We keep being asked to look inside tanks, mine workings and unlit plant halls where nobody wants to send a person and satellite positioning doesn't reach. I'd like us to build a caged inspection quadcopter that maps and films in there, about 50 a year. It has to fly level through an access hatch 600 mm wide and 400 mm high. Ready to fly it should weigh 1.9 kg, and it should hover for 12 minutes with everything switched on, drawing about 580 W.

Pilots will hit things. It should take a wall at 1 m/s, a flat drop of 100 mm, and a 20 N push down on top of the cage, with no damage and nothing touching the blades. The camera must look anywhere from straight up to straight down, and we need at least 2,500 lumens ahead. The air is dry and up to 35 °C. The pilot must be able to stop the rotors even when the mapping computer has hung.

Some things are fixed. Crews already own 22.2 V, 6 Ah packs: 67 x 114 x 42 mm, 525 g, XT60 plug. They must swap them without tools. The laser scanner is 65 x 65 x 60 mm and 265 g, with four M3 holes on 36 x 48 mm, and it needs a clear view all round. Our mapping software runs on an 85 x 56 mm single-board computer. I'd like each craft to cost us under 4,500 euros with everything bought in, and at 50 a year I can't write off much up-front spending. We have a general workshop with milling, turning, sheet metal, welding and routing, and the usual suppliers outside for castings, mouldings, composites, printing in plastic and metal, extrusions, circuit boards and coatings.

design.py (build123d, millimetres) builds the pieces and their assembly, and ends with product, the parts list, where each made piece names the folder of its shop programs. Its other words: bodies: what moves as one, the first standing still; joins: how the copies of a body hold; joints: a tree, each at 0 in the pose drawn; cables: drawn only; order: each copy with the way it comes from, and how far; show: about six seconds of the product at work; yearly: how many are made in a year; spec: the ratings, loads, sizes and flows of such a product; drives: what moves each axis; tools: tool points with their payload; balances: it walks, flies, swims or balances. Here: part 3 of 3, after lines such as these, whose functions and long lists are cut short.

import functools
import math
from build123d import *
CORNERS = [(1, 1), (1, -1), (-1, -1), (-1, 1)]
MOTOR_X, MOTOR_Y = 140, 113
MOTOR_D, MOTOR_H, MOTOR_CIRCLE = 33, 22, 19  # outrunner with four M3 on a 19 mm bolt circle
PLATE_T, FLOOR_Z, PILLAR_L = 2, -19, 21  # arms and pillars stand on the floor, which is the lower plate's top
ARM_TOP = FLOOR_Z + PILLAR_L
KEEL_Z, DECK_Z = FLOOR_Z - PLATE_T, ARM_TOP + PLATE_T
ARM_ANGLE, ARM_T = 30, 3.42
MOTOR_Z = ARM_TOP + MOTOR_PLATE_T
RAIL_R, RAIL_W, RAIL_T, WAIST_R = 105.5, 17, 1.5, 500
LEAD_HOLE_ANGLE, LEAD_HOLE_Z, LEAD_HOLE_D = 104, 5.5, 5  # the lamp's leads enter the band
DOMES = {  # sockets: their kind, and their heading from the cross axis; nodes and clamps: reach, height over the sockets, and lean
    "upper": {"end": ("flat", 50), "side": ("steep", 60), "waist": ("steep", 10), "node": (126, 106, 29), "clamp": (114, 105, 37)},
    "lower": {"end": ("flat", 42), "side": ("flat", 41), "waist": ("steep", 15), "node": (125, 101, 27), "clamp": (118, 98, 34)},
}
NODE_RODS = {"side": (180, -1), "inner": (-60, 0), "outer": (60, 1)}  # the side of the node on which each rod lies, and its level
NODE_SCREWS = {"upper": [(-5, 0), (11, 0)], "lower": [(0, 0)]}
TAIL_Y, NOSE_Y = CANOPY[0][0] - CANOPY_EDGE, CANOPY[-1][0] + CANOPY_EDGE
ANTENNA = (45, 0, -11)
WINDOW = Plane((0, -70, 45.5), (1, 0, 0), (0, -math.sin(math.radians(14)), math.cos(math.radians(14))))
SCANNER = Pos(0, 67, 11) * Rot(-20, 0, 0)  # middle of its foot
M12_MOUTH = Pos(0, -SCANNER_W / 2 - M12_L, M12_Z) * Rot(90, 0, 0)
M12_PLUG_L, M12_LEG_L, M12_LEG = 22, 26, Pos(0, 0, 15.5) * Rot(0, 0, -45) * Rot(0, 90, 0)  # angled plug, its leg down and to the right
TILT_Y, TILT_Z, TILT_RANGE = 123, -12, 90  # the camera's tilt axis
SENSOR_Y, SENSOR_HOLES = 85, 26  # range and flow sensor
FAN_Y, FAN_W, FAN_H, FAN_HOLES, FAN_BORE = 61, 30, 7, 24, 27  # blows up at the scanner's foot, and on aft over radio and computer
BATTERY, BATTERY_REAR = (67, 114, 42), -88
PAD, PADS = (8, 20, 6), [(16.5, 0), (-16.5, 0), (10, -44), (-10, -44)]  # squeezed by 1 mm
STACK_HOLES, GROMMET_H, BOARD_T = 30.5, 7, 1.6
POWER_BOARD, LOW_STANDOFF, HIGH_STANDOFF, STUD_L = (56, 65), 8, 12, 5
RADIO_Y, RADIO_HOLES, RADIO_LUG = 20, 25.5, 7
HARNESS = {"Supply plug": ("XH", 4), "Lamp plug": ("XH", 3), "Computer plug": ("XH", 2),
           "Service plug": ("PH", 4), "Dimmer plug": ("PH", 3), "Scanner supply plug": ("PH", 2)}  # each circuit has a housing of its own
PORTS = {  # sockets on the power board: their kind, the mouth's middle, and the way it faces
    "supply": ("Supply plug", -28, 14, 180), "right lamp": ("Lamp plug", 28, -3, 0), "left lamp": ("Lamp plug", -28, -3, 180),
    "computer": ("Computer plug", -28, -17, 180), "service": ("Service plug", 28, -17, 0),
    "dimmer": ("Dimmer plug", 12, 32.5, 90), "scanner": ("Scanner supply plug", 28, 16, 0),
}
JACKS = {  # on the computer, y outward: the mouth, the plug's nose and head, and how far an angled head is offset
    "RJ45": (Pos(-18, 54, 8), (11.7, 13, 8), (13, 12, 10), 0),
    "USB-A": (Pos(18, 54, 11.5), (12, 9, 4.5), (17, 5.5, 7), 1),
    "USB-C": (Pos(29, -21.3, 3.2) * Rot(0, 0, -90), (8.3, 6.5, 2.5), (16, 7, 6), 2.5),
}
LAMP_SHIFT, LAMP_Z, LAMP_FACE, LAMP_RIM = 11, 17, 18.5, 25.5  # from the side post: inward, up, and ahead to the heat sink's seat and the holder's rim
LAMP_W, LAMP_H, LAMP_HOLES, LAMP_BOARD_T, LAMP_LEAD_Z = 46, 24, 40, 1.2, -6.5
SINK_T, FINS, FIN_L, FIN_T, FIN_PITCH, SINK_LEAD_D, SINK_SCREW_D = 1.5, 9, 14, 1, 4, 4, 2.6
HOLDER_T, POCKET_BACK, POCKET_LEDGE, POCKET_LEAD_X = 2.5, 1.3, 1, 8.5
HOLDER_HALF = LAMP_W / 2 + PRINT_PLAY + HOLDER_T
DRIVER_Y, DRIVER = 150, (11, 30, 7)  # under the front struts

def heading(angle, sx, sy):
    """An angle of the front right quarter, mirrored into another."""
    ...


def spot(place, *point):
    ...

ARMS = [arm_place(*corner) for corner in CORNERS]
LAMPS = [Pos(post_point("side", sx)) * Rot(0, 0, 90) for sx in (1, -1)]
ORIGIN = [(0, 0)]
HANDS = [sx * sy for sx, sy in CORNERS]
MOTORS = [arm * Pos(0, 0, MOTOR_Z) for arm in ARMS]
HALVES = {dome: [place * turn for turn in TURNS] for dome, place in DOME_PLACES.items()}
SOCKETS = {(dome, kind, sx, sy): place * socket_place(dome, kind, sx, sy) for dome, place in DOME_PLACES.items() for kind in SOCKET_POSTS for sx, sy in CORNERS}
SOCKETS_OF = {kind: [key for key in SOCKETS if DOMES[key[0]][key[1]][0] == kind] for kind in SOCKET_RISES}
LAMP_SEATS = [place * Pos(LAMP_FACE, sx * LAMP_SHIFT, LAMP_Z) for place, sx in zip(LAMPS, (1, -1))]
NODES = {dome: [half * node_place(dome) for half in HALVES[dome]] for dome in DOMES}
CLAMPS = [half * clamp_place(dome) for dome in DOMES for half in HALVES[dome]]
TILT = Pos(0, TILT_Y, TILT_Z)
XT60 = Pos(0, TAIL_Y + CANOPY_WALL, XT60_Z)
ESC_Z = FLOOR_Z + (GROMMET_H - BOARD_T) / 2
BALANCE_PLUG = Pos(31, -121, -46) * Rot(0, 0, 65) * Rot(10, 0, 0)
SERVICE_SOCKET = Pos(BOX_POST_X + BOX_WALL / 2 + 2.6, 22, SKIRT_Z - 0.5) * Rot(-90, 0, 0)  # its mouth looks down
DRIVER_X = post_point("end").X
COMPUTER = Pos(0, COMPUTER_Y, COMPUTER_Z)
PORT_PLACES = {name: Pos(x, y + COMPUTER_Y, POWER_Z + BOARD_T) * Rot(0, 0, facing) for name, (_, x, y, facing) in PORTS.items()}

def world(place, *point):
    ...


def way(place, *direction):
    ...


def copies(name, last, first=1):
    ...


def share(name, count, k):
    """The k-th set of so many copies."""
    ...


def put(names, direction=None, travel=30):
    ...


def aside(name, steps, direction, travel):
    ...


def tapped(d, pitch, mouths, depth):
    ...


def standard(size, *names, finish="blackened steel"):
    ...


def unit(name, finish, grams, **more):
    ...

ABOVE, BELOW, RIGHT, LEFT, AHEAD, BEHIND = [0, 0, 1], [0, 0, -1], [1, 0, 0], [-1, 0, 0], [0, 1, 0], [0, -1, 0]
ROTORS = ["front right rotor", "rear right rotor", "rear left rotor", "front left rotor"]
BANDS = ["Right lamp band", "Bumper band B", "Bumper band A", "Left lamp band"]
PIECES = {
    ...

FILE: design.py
    "Grommet": unit("silicone damping grommet M3", "#d8b020 rubber", 0.15, material="silicone"),
    "Capacitor": unit("electrolytic capacitor 470 uF 35 V", "#202a60 plastic", 2.5),
    **{name: unit(f"JST {series} side-entry socket with plug, {ways} ways, {3 if series == 'XH' else 2} A", "white plastic", 0.2 * ways) for name, (series, ways) in HARNESS.items()},
    "RJ45 plug": unit("RJ45 plug with short boot", "blue plastic", 2),
    "USB-A plug": unit("slim angled USB-A plug", "black plastic", 2),
    "USB-C plug": unit("angled USB-C plug, 3 A", "black plastic", 2),
    "Computer": unit("single-board computer 85 x 56 with heat sink, 5 V, 7 W", "#2a6a3a plastic", 58),
    "Radio": unit("video and control radio module 2.4 GHz, 7 to 26 V, 5 W", "dark grey paint", 18),
    "Flow sensor": unit("optical flow and range sensor, 5 V", "black plastic", 4, threads=tapped(2, 0.4, [(side * SENSOR_HOLES / 2, 0) for side in (1, -1)], (0, 0, 5))),
    "Antenna socket": unit("SMA two-hole flange socket", "dark grey paint", 2, threads=[{"male": True, "d": 6.35, "pitch": 0.706, "from": [0, 0, 9], "to": [0, 0, 2.5]}]),
    "Antenna": unit("stub antenna 2.4 GHz, SMA", "black plastic", 4, threads=tapped(6.35, 0.706, [(0, 0, 4)], (0, 0, 5))),
    "Lamp": unit("LED lamp bar on aluminium board with thermistor, 12 V, 10 W, 1400 lm in a 120 degree flood and a 40 degree spot", "#fff4d8 plastic", 4),
    "Lamp driver": unit("constant-current LED driver in shrink sleeve, 9 to 36 V, 10 W, with PWM input and thermal foldback", "black plastic", 3),
    "Wire wrap": unit("cloth harness tape 13 mm", "#c8141e plastic", 0.3, material="fabric"),
    "Warning label": unit("printed polyester label 40 x 12, rotor warning", "#e8d040 plastic", 0.1),
    "Low standoff": unit("hexagon standoff M2.5 x 8, tapped through", "aluminium", 0.4, threads=tapped(2.5, 0.45, ORIGIN, (0, 0, LOW_STANDOFF))),
    "High standoff": unit("hexagon standoff M2.5 x 12 with stud", "aluminium", 0.7,
                          threads=[*tapped(2.5, 0.45, [(0, 0, HIGH_STANDOFF)], (0, 0, -6)), {"male": True, "d": 2.5, "pitch": 0.45, "from": [0, 0, 0], "to": [0, 0, -STUD_L]}]),
    "Cable tie": unit("cable tie 2.4 mm", "black plastic", 0.1, material="PA6", flexible=True),
    **standard("ISO7380 M3x6", "Bracket screw", "Canopy screw", "Seat screw"),
    **standard("ISO7380 M3x8", "Pillar screw", "Motor screw"),
    **standard("ISO7380 M3x8", "Rail screw", finish="stainless steel"),
    **standard("ISO7380 M3x8", "Tail screw", finish="brass"),
    **standard("ISO7380 M3x12", "Long motor screw", "Long pillar screw"),
    **standard("ISO7380 M3x12", "Foot screw", finish="stainless steel"),
    **standard("ISO7380 M3x14", "Cage screw", finish="stainless steel"),
    **standard("ISO7380 M3x16", "Fan screw"),
    **standard("ISO7380 M3x20", "Stack screw"),
    **standard("ISO7380 M2.5x6", "Board screw"),
    **standard("ISO4762 M2x6", "Module screw", "Camera screw", "Root screw", "Spline screw"),
    **standard("ISO4762 M2x8", "Strut screw", "Flange screw", finish="stainless steel"),
    **standard("ISO4762 M2x10", "Cleat screw", finish="stainless steel"),
    **standard("ISO4762 M2x12", "Node screw", "Lower clamp screw", "Radio screw", finish="stainless steel"),
    **standard("ISO4762 M2x16", "Upper clamp screw"),
    **standard("TAPPING 2.2x6.5", "Servo screw", "Horn screw"),
    **standard("TAPPING 2.2x9.5", "Guard screw", "Lamp screw"),
    **standard("ISO10511 M2", "Cleat nut", "Strut nut", "Node nut", "Clamp nut", "Flange nut", "Radio nut", finish="stainless steel"),
    **standard("ISO10511 M3", "Stack nut", "Fan nut"),
    **standard("ISO7040 M5", "Propeller nut"),
    **standard("INSERT M3x4", "Insert", finish="brass"),
    **standard("ISO2338 3x8", "Pivot pin", finish="stainless steel"),
}


def socket_kind(key):
    return DOMES[key[0]][key[1]][0]


def socket_copy(key):
    return f"{socket_kind(key).capitalize()} rod socket-{SOCKETS_OF[socket_kind(key)].index(key) + 1}"


def rod_ends(dome, kind, half):
    """A rod's two sockets."""
    ends = {"inner": (("end", -1, -1), ("waist", 1, 1)), "outer": (("end", -1, 1), ("waist", 1, -1)), "side": (("side", 1, 1), ("side", 1, -1))}[kind]
    return [(dome, post, sx * (1 - 2 * half), sy * (1 - 2 * half)) for post, sx, sy in ends]


INSERT_HOSTS = copies("Canopy block", 4) + 2 * ["Tail bracket-1"] + 4 * ["Nose bracket-1"] + copies("Canopy block", 4) + 2 * ["Tail bracket-1"]
BOARD_PLUGS = [plug for name in HARNESS for plug in copies(name, [kind for kind, *_ in PORTS.values()].count(name))]
JOINS = [
    *[[f"Insert-{k + 1}", host, "press"] for k, host in enumerate(INSERT_HOSTS)],  # knurled, and set with heat
    *[[f"{dome.capitalize()} {kind} rod-{half + 1}", socket_copy(key), "glue"]
      for dome in DOMES for kind in NODE_RODS for half in (0, 1) for key in rod_ends(dome, kind, half)],
    *[[plug, "Power board-1", "solder"] for plug in BOARD_PLUGS],  # only the socket is soldered; its plug pulls out
    *[[f"{kind} plug-1", "Computer-1", "press"] for kind in JACKS],  # the jack's springs grip it, and a hand pulls it
    *[[f"Lamp-{k}", f"Lamp heat sink-{k}", "glue"] for k in (1, 2)],  # heat-conducting adhesive, so that the contact does not hang on screws in nylon
    ["Pull ribbon-1", "Battery-1", "glue"],
    ["Camera lamp-1", "Camera-1", "glue"],
    *[[f"Warning label-{k + 1}", f"Bumper rail-{rail}", "glue"] for k, rail in enumerate((3, 3, 4, 4))],
    *[[pad, "Lower plate-1", "glue"] for pad in copies("Battery pad", len(PADS))],
    *[[f"Cable tie-{k + 1}", f"Arm-{arm}", "tie"] for k, arm in enumerate((1, 1, 4, 4))],
    ["Wire wrap-1", "Arm-2", "glue"], ["Wire wrap-2", "Arm-3", "glue"],
    ["Lamp driver-1", "End strut-1", "glue"], ["Lamp driver-2", "End strut-4", "glue"],
    ["Canopy window-1", "Canopy-1", "glue"], ["Service socket-1", "Battery box-1", "glue"],
    ["Capacitor-1", "Speed controller-1", "solder"], ["Pivot pin-1", "Nose bracket-1", "glue"],
    ["Battery plug-1", "Battery socket-1", "press"],  # its sprung contacts hold it, and a hand pulls it
    ["Battery strap-1", "Battery box-1", "tie"],  # closed by hook and loop, and opened by hand
]


def arm_steps(k):
    near, far = way(ARMS[k], 0, -HANDS[k], 0), way(ARMS[k], 0, HANDS[k], 0)  # the tip strut's side, and the other
    motor = [f"Motor {part}-{k + 1}" for part in ("stator", "winding", "bell")] + share("Motor bearing", 2, k)
    return [*aside(f"arm {k + 1}", [
        put(f"Arm-{k + 1}"),
        *aside(f"motor mount {k + 1}", [put(motor), put(f"Motor plate-{k + 1}", BELOW), put(share("Motor cleat", 2, k), BELOW), put(f"Tip strut-{k + 1}", BELOW),
                                        put(share("Motor screw", 2, k) + share("Long motor screw", 2, k), BELOW)], ABOVE, 30),
        put(f"Strut cleat-{2 * k + 1}", way(ARMS[k], 0, 1, 0)), put(f"Strut cleat-{2 * k + 2}", way(ARMS[k], 0, -1, 0)),
        put(share("Cleat screw", 4, k), near), put(share("Cleat nut", 4, k), far),
        put(f"End strut-{k + 1}", far), put(f"Waist strut-{k + 1}", near), put(share("Strut screw", 4, k), BELOW), put(share("Strut nut", 4, k), ABOVE),
    ], ABOVE, 60), put(share("Root screw", 2, k), BELOW)]


def dome_steps(dome, out):
    title, first, keys = dome.capitalize(), list(DOMES).index(dome), [key for key in SOCKETS if key[0] == dome]
    steps = [put([socket_copy(key) for key in keys], out, 15), put([f"Cage screw-{list(SOCKETS).index(key) + 1}" for key in keys], out, 15)]
    steps += [put(f"{title} {kind} rod-{half + 1}", out, 150) for kind in NODE_RODS for half in (0, 1)]  # bowed and sprung into both sockets, with glue
    for half in (0, 1):
        node, k, count = NODES[dome][half], 2 * first + half, len(NODE_SCREWS[dome])
        bolts = range(4 * first + count * half + 1, 4 * first + count * (half + 1) + 1)
        steps += [{"put": [f"{title} node-{half + 1}"], "path": [[15 * v for v in way(node, 0, 0, -1)], [100 * v for v in way(HALVES[dome][half], -1, 0, 0)], [60 * v for v in out]]},
                  put(f"{title} node cover-{half + 1}", way(node, 0, 0, 1)),
                  put([f"Node screw-{n}" for n in bolts], way(node, 0, 0, 1)), put([f"Node nut-{n}" for n in bolts], way(node, 0, 0, -1), 15),
                  put(f"Clamp half-{2 * k + 1}", way(CLAMPS[k], 0, 0, -1), 15), put(f"Clamp half-{2 * k + 2}", way(CLAMPS[k], 0, 0, 1)),
                  put(share(f"{title} clamp screw", 2, half), way(CLAMPS[k], 0, 0, 1)), put(share("Clamp nut", 2, k), way(CLAMPS[k], 0, 0, -1), 15)]
    return steps


# Every machine screw without a lock nut goes in with a medium thread lock that suits nylon. The propellers' nuts take 1 N m.
ORDER = [
    put("Lower plate-1"), put(copies("Frame pillar", 4), ABOVE), put(copies("Pillar screw", 4), BELOW),
    put(copies("Battery post", 4), BELOW), put(copies("Pillar screw", 10, 7), ABOVE),
    *[step for k, (sx, _) in enumerate(CORNERS) for step in
      aside(f"block {k + 1}", [put(f"Canopy block-{k + 1}"), put(f"Insert-{k + 1}", BELOW), put(f"Insert-{k + 11}", [sx, 0, 0])], ABOVE, 30)],
    *aside("tail", [put("Tail bracket-1"), put(copies("Insert", 6, 5), BELOW), put(copies("Insert", 16, 15), BEHIND), put("Battery socket-1", BEHIND)], ABOVE, 30),
    put(["Flow sensor-1", "Fan-1"], ABOVE), put(copies("Bracket screw", 6) + copies("Module screw", 2) + copies("Fan screw", 2) + copies("Stack screw", 4), BELOW),
    put(copies("Fan nut", 2), ABOVE),
    *aside("speed controller", [put("Speed controller-1"), put(copies("Grommet", 4), ABOVE)], ABOVE, 30),
    put("Capacitor-1", ABOVE),
    *aside("flight controller", [put("Flight controller-1"), put(copies("Grommet", 8, 5), ABOVE)], ABOVE, 30),
    put(copies("Stack nut", 4), ABOVE),
    *[step for k in range(4) for step in arm_steps(k)],
    {"put": copies("Wire wrap", 2), "in_place": "wound"}, {"put": copies("Cable tie", 4), "in_place": "tied"},
    *aside("deck", [put("Upper plate-1"), put(copies("Low standoff", 4) + ["Radio-1"], ABOVE), put(copies("Radio screw", 4), ABOVE),
                    put(copies("Board screw", 4) + copies("Radio nut", 4), BELOW)], ABOVE, 60),
    put(copies("Pillar screw", 6, 5) + copies("Root screw", 16, 9), ABOVE),
    *aside("power board", [put("Power board-1"), put(BOARD_PLUGS, ABOVE)], ABOVE, 40),
    put(copies("High standoff", 4), ABOVE), put("Computer-1", ABOVE), put(copies("Board screw", 8, 5), ABOVE),
    put(["RJ45 plug-1", "USB-A plug-1"], AHEAD, 15), put("USB-C plug-1", RIGHT, 15),

    *aside("nose", [
        put("Nose bracket-1"), put(copies("Insert", 10, 7), BELOW),
        *aside("camera", [put("Camera cradle-1"), put("Servo horn-1", LEFT), put("Horn screw-1", LEFT), put(["Servo case-1", "Servo output-1"], LEFT),
                          {"put": ["Spline screw-1"], "path": [[9, 0, 0], [0, 30, 0]]},
                          put("Camera-1", AHEAD), put("Camera screw-1", RIGHT), put("Camera screw-2", LEFT), put("Camera lamp-1", AHEAD)], AHEAD, 40),
        put("Pivot pin-1", RIGHT), put(copies("Servo screw", 2), LEFT),
        put(["Laser scanner-1", "Scanner window-1"], way(SCANNER, 0, 0, 1)), put(copies("Seat screw", 4), way(SCANNER, 0, 0, -1)),
        put("Scanner plug-1", way(SCANNER, 0, -1, 0)),
    ], ABOVE, 80),
    put(copies("Long pillar screw", 2), ABOVE), put(copies("Bracket screw", 10, 7), BELOW),
    put(copies("Battery pad", len(PADS)), BELOW, 60), put("Battery box-1", BELOW, 60), put("Service socket-1", RIGHT), put("Belly plate-1", BELOW),
    put(copies("Foot A", 2) + copies("Foot B", 2), BELOW), put(copies("Foot screw", 4), BELOW),
    *aside("canopy", [
        put("Canopy-1"), put("Canopy window-1", list(WINDOW.z_dir)),
        *[step for k, (out, inward) in enumerate(((RIGHT, LEFT), (LEFT, RIGHT))) for step in
          (put(f"Antenna socket-{k + 1}", out), put(share("Flange screw", 2, k), out), put(share("Flange nut", 2, k), inward, 15), put(f"Antenna-{k + 1}", out))],
    ], ABOVE, 110),
    put(copies("Canopy screw", 2), RIGHT, 15), put(copies("Canopy screw", 4, 3), LEFT, 15), put(copies("Tail screw", 2), BEHIND),
    put("Dome guard-1", way(SCANNER, 0, 0, 1)), put(copies("Guard screw", 3), way(SCANNER, 0, 0, 1)),
    # The bands stand on their pegs in the lower rails; the posts drop into their sleeves, which hold them while the screws go in
    put(copies("Bumper rail", 2), ABOVE), put([f"{name}-1" for name in BANDS], ABOVE, 50),
    put(copies("Bumper post", 16), ABOVE, 50), put(copies("Rail screw", 8, 5), BELOW),
    put(copies("Bumper rail", 4, 3), ABOVE), put(copies("Rail screw", 4), ABOVE), put(copies("Warning label", 4), ABOVE),
    *[step for k, side in enumerate(("Right", "Left")) for step in aside(f"{side.lower()} lamp", [
        put(f"{side} lamp holder-1"), *(put(names, way(LAMPS[k], 1, 0, 0)) for names in (f"Lamp heat sink-{k + 1}", f"Lamp-{k + 1}", share("Lamp screw", 2, k))),
    ], AHEAD, 50)],
    put(copies("Lamp driver", 2) + copies("Socket spacer", 2), BELOW),
    put(copies("Propeller CCW", 2) + copies("Propeller CW", 2), ABOVE), put(copies("Propeller nut", 4), ABOVE),
    *dome_steps("lower", BELOW), *dome_steps("upper", ABOVE),
    *aside("battery", [put("Battery-1"), put("Pull ribbon-1", ABOVE)], BEHIND, 300),
    put("Balance plug-1", BEHIND, 150),  # this plug comes with the battery, and hangs on its leads
    {"put": ["Battery strap-1"], "in_place": "threaded"}, put("Battery plug-1", BEHIND),
]

# Supply: the battery gives 22.2 V, 25.2 V when full, through the XT60 plug, which isolates the craft, and 12 AWG leads to the speed controller.
#   Hovering draws 26 A. The flight controller holds the sum to 60 A, and to 90 A for ten seconds, which lifts twice the weight.
#   Each motor: a 45 A bridge of the speed controller, three 20 AWG wires; it senses back voltage and brakes electrically.
# Flight rails, from the speed controller's harness through the flight controller's own converters, clear of the power board and its fuses:
#   12 V 2 A: radio. 5 V 2 A: servo with its potentiometer (three cores), camera with its lamp, flow sensor and fan.
# Payload rail, 22.2 V 3 A, from the speed controller's pads through the power board's slow 5 A fuse:
#   a fast 1 A fuse to each lamp's driver; a fast 1.5 A fuse to the service socket, which gives 1 A;
#   converters that limit their own current: 5 V 2 A for the computer, 12 V 1 A for the scanner.
# Signals: radio to flight controller by a serial lead of its own; camera to radio; scanner to computer by Ethernet; computer to flight controller by USB;
#   flight controller to speed controller by an eight-core harness, and through the power board to the PWM input of each lamp's driver.
#   The lamps are held to a quarter while the rotors stand, and each driver folds back from 70 C at its lamp's thermistor.
# Stop: the transmitter's stop switch disarms the motors through radio and flight controller, without the computer or the power board.
# Lost link: the flight controller hovers and lets the computer retrace the path; if the link stays away, or the computer is silent,
#   it sinks on its barometer and range sensor, and disarms only after touchdown.

def cable(d, colour, *points, shift=(0, 0, 0), start_on="frame", end_on="frame"):
    """Through (x, y, z, direction)."""
    through = [[start_on, world(Pos(shift), x, y, z), list(Vector(direction).normalized())] for x, y, z, direction in points]
    through[-1][0] = end_on
    return {"d": d, "finish": f"{colour} plastic", "through": through}


def leads(apart, *points, d=1.1, colours=("red", "black"), end_on="frame"):
    """Cores side by side."""
    step = Vector(apart).normalized() * 1.3 * d
    return [cable(d, colour, *points, shift=step * ((len(colours) - 1) / 2 - k), end_on=end_on) for k, colour in enumerate(colours)]


def on(place, x, y, z, direction):
    return *spot(place, x, y, z), way(place, *direction)


def into(point):
    return *point[:3], list(-Vector(point[3]))


def motor_wires(arm, sx, sy):
    hand, beside = sx * sy, -sx * sy * (ARM_T / 2 + 1.5)
    return [cable(1.6, "black", on(arm, -16, hand * start, MOTOR_Z + 2, LEFT), *(on(arm, x, hand * y, ARM_TOP + z, LEFT) for x in (-44, -82)),
                  on(arm, -93, beside, 2.8 + 1.8 * k, (-1, -0.1 * hand, -0.25)), on(arm, -106, beside, 1.8 * k - 3, LEFT),
                  (sx * 33.5, sy * 39, 1.8 * k - 5, (0, -sy, -0.2)), (sx * 22, sy * (11 - 3.5 * k), ESC_Z + 1, (-sx, 0, 0)))
            for k, (start, y, z) in enumerate(((-1.8, -0.9, 1.1), (1.8, 0.9, 1.1), (0, 0, 2.8)))]


def port(name):
    return on(PORT_PLACES[name], 2.5, 0, 2.7, RIGHT)


def outlet(kind):
    """Where the lead leaves a plug on the computer."""
    mouth, _, (width, length, _), shift = JACKS[kind]
    return on(COMPUTER * mouth, shift + width / 2, length / 2, 0, RIGHT) if shift else on(COMPUTER * mouth, 0, length, 0, AHEAD)


def lamp_leads(name, arm, seat, sx):
    def round_motor(angle, radius, z, out, along):
        return on(Pos(sx * MOTOR_X, MOTOR_Y) * Rot(0, 0, heading(angle, sx, 1)), radius, 0, z, (out, -sx * along, 0))

    return [
        *leads(ABOVE, port(name), (sx * 40, -48, 22, AHEAD), (sx * 38, 5, 12, (0, 1, -0.2)), (sx * 39.5, 28, 3, (0, 1, -0.7)), (sx * 39, 40, -1.5, (0, 1, -0.1)),
               on(arm, -106, -sx * 3.6, -7, RIGHT), on(arm, -86, -sx * 4.5, -5.5, RIGHT), on(arm, -69, 0, -9, (1, sx, 0)),
               (sx * 91, 108, -7, (sx * 0.5, 1, 0.1)), (sx * DRIVER_X, DRIVER_Y - DRIVER[1] / 2, -6, AHEAD), d=0.9, colours=("red", "black", "white")),
        *leads(ABOVE, (sx * (DRIVER_X + 2), DRIVER_Y + DRIVER[1] / 2, -6, (sx * 0.4, 1, 0)),
               round_motor(LEAD_HOLE_ANGLE, RAIL_R - RAIL_W / 2, LEAD_HOLE_Z, 1, 0.2), round_motor(96, RAIL_R + 1.5, 8, 0, 1),
               on(seat, POCKET_LEAD_X - LAMP_FACE, sx * (HOLDER_HALF + 0.7), LAMP_LEAD_Z, (0.2, -sx, 0)),
               on(seat, -3, sx * LAMP_HOLES / 2, LAMP_LEAD_Z, RIGHT), on(seat, SINK_T, sx * LAMP_HOLES / 2, LAMP_LEAD_Z, RIGHT), d=0.9, colours=("red", "yellow", "black")),
    ]


def camera_loop(z):
    """The camera's leads pass the fan, wind under the scanner, and pay out for the whole tilt."""
    return [(-17.5, 66, z + 3, (0, 1, -0.2)), (-8, 83, z, (1, 0.2, 0)), (11, 90, z, AHEAD), (0, 103, z, (-0.3, 1, 0))]


FC_PORT_Z = ESC_Z + GROMMET_H + BOARD_T + 1.5
FC_TOP_Z = FC_PORT_Z + 1.5
SCANNER_LEAD = on(SCANNER * M12_MOUTH * M12_LEG, 0, 0, M12_LEG_L, BELOW)
RADIO_Z = DECK_Z + 4
CABLES = [
    *[cable(4.2, colour, on(XT60, x, -16, 0, BEHIND), (x + 0.5, -135, -19, (0.25, -0.3, -1)), (x + 15, -123, -41, (0.5, 1, -0.2)), (x + 19, BATTERY_REAR, -33, AHEAD))
      for colour, x in (("red", -3.6), ("black", 3.6))],
    *[cable(1.2, colour, on(BALANCE_PLUG, 0, 0, 2.5 * k, RIGHT), (35 + k % 2 * 2, -103, -38 + 2.2 * k, (0, 1, 0.4)), (29, BATTERY_REAR, -33 + 1.4 * k, (-0.4, 1, 0)))
      for k, colour in enumerate(("white", *5 * ["yellow"], "red"), -3)],
    *[cable(4.2, colour, on(XT60, side * 3.6, 16, 0, AHEAD), (side * 9, -52, -9, (side * 0.15, 1, -0.25)), (side * 9, -22, ESC_Z + 1, AHEAD))
      for colour, side in (("red", -1), ("black", 1))],
    *[wire for arm, corner in zip(ARMS, CORNERS) for wire in motor_wires(arm, *corner)],
    *leads((0.3, 1, 0.8), port("supply"), (-36.5, -30, 14.5, AHEAD), (-30, -17, 12, (1, 0.3, -0.7)), (-23, -13, 1, (0.2, 0, -1)), (-20.5, -15, ESC_Z + 2.5, BELOW),
           colours=("red", "red", "black", "black")),
    *leads(ABOVE, port("computer"), (-37, -81, 17, BEHIND), (-24, -92.5, 19, RIGHT), (20, -93, 25, (1, 0, 0.2)), into(outlet("USB-C"))),
    *leads((0.6, 0.6, 0.6), port("scanner"), (35.5, -30, 17.5, AHEAD), (30, -4, 15.5, (-0.4, 1, 0)), SCANNER_LEAD),
    *leads((1, -0.6, 0.6), port("service"), (37.5, -63, 10, (0, 1, -0.3)), (36, -28, 8, AHEAD), (31, 2, 7.5, AHEAD), (37, 21, 0, (0.4, 0.3, -1)), on(SERVICE_SOCKET, 0, 0.5, 0, AHEAD)),
    *leads(RIGHT, port("dimmer"), (15, -11, 8, BELOW), (16.5, -6, FC_TOP_Z, BELOW), d=0.8, colours=("white", "black")),
    *leads(RIGHT, (0, RADIO_Y - 16, RADIO_Z, BEHIND), (0, -16.5, FC_TOP_Z, BELOW), d=0.8, colours=("red", "black", "green", "white")),
    *lamp_leads("right lamp", ARMS[0], LAMP_SEATS[0], 1), *lamp_leads("left lamp", ARMS[3], LAMP_SEATS[1], -1),
    cable(3, "blue", outlet("RJ45"), (0, 31, 22, (1, 0.35, -0.3)), (20, 35, 14.5, (0.9, -0.2, -0.4)), (29.5, 20, 11.5, (-0.1, -1, 0.15)), SCANNER_LEAD),
    cable(2, "grey", outlet("USB-A"), (35.5, -0.5, 28.5, (0, -0.3, -1)), (25, -7, 9, (-0.4, 0, -1)), (23, -3, 0, (-0.1, 0.4, -1)), (19, 2, FC_PORT_Z, (-1, 0.3, -0.6))),
    cable(1, "white", (3, 22, ESC_Z + BOARD_T + 1.5, AHEAD), (0, 27, -9.7, (-0.8, 0, 1)), (-3, 19, FC_PORT_Z, BEHIND)),  # eight cores drawn as one
    # The antennas' leads have a loop, so that the canopy lifts clear before they are unplugged
    *[cable(1.2, "grey", (sx * 16, RADIO_Y + 7, RADIO_Z, (sx, 0, 0)), (sx * 32, 32, 18, ABOVE), (sx * 35, 23, 30, (sx * 0.3, -1, 0)), (sx * 39.5, 14, 15, BELOW),
            (sx * 38, 13, -3, (-sx * 0.5, 0, -1)), (sx * 33, 6, -10.5, BEHIND), (sx * (ANTENNA[0] - 6), *ANTENNA[1:], (sx, 0, 0))) for sx in (1, -1)],
    *leads(ABOVE, (6.5, 19, FC_PORT_Z, AHEAD), (9, 44, -5, (0.4, 1, 0)), (18.5, 64, -6, AHEAD), (12, SENSOR_Y - 5, FLOOR_Z + 6, (-0.3, 0.3, -1)), d=0.8, colours=("red", "black", "white")),
    *leads(RIGHT, (3, 19, FC_PORT_Z, AHEAD), (3, FAN_Y - FAN_W / 2, FLOOR_Z + 5, AHEAD), d=0.8),
    *leads(ABOVE, (-6.5, 19, FC_PORT_Z, AHEAD), (-9, 44, -2, (-0.5, 1, 0)), (-20, 62, -2, AHEAD), (-18, 80, -6, (0.1, 1, -0.2)), (-16, 93, -7, AHEAD),
           (-19.5, NOSE_Y - 1, TILT_Z + 7, (-0.5, 1, 0)), (-32, TILT_Y - 4.3, TILT_Z + 7, (-0.5, 1, 0)), d=0.8, colours=("red", "black", "orange")),
    *leads(ABOVE, (-3, 19, FC_PORT_Z, AHEAD), (-6.5, 45, -3, (-0.5, 1, 0)), *camera_loop(-10.7), on(TILT, 0, -9, -0.7, AHEAD), d=0.8, end_on="camera"),
    cable(1, "yellow", (-6, RADIO_Y + 16, RADIO_Z, AHEAD), (-9, 55, 3, (-0.4, 0.7, -1)), *camera_loop(-8.7), on(TILT, 0, -9, 1.3, AHEAD), end_on="camera"),
    # The camera's lamp takes its 5 V from the camera's supply, over the camera's top and in at its back
    *[cable(0.8, colour, on(TILT, x, 10, 10.8, BEHIND), on(TILT, x, -9, 10.6, BEHIND), on(TILT, x, -14.5, 5.5, BELOW), on(TILT, x, -9, 0, AHEAD),
            start_on="camera", end_on="camera") for colour, x in (("red", 2.2), ("black", -2.2))],
]

product = {
    "name": "Caged inspection quadcopter drone",
    "yearly": 50,
    "pieces": PIECES,
    "bodies": {
        "frame": ["Lower plate-1"],
        **{rotor: [f"Motor bell-{k + 1}", f"Propeller {'CCW' if HANDS[k] > 0 else 'CW'}-{k // 2 + 1}", f"Propeller nut-{k + 1}"] for k, rotor in enumerate(ROTORS)},
        "camera": ["Camera cradle-1", "Camera-1", "Camera lamp-1", "Servo output-1", "Servo horn-1", "Horn screw-1", "Spline screw-1", *copies("Camera screw", 2)],
    },
    "joins": JOINS,
    "joints": [
        *[{"name": rotor, "type": "hinge", "on": "frame", "moves": rotor, "at": world(place, 0, 0, MOTOR_H / 2), "axis": ABOVE} for rotor, place in zip(ROTORS, MOTORS)],
        {"name": "camera tilt", "type": "hinge", "on": "frame", "moves": "camera", "at": world(TILT, 0, 0, 0), "axis": RIGHT, "range": [-TILT_RANGE, TILT_RANGE]},
    ],
    "drives": [
        *[{"joint": rotor, "by": [f"Motor stator-{k + 1}", f"Motor bell-{k + 1}"], "rated": 0.15, "peak": 0.25, "speed": 18000 * 6, "brake": False} for k, rotor in enumerate(ROTORS)],
        {"joint": "camera tilt", "by": ["Servo case-1", "Servo output-1"], "rated": 0.05, "peak": 0.12, "speed": 60, "brake": False},
    ],
    "tools": [{"on": "Camera-1", "at": world(TILT, 0, 18, 0), "payload_kg": 0}],
    "balances": True,
    "cables": CABLES,
    "order": ORDER,
    "show": [
        {"move": {rotor: hand * 720 for rotor, hand in zip(ROTORS, HANDS)}, "seconds": 1},
        {"light": True, "seconds": 0.3},
        *[{"move": {**{rotor: hand * turns * 360 for rotor, hand in zip(ROTORS, HANDS)}, "camera tilt": tilt}, "seconds": 1.6, "steady": True}
          for turns, tilt in ((7, -TILT_RANGE), (12, 60), (17, 0))],
    ],
    "spec": {"grams": 1900, "volts": 22.2, "watts": 580, "run_hours": 0.2, "loads": [{"on": "Upper node cover-1", "newtons": 20, "way": BELOW}]},
}
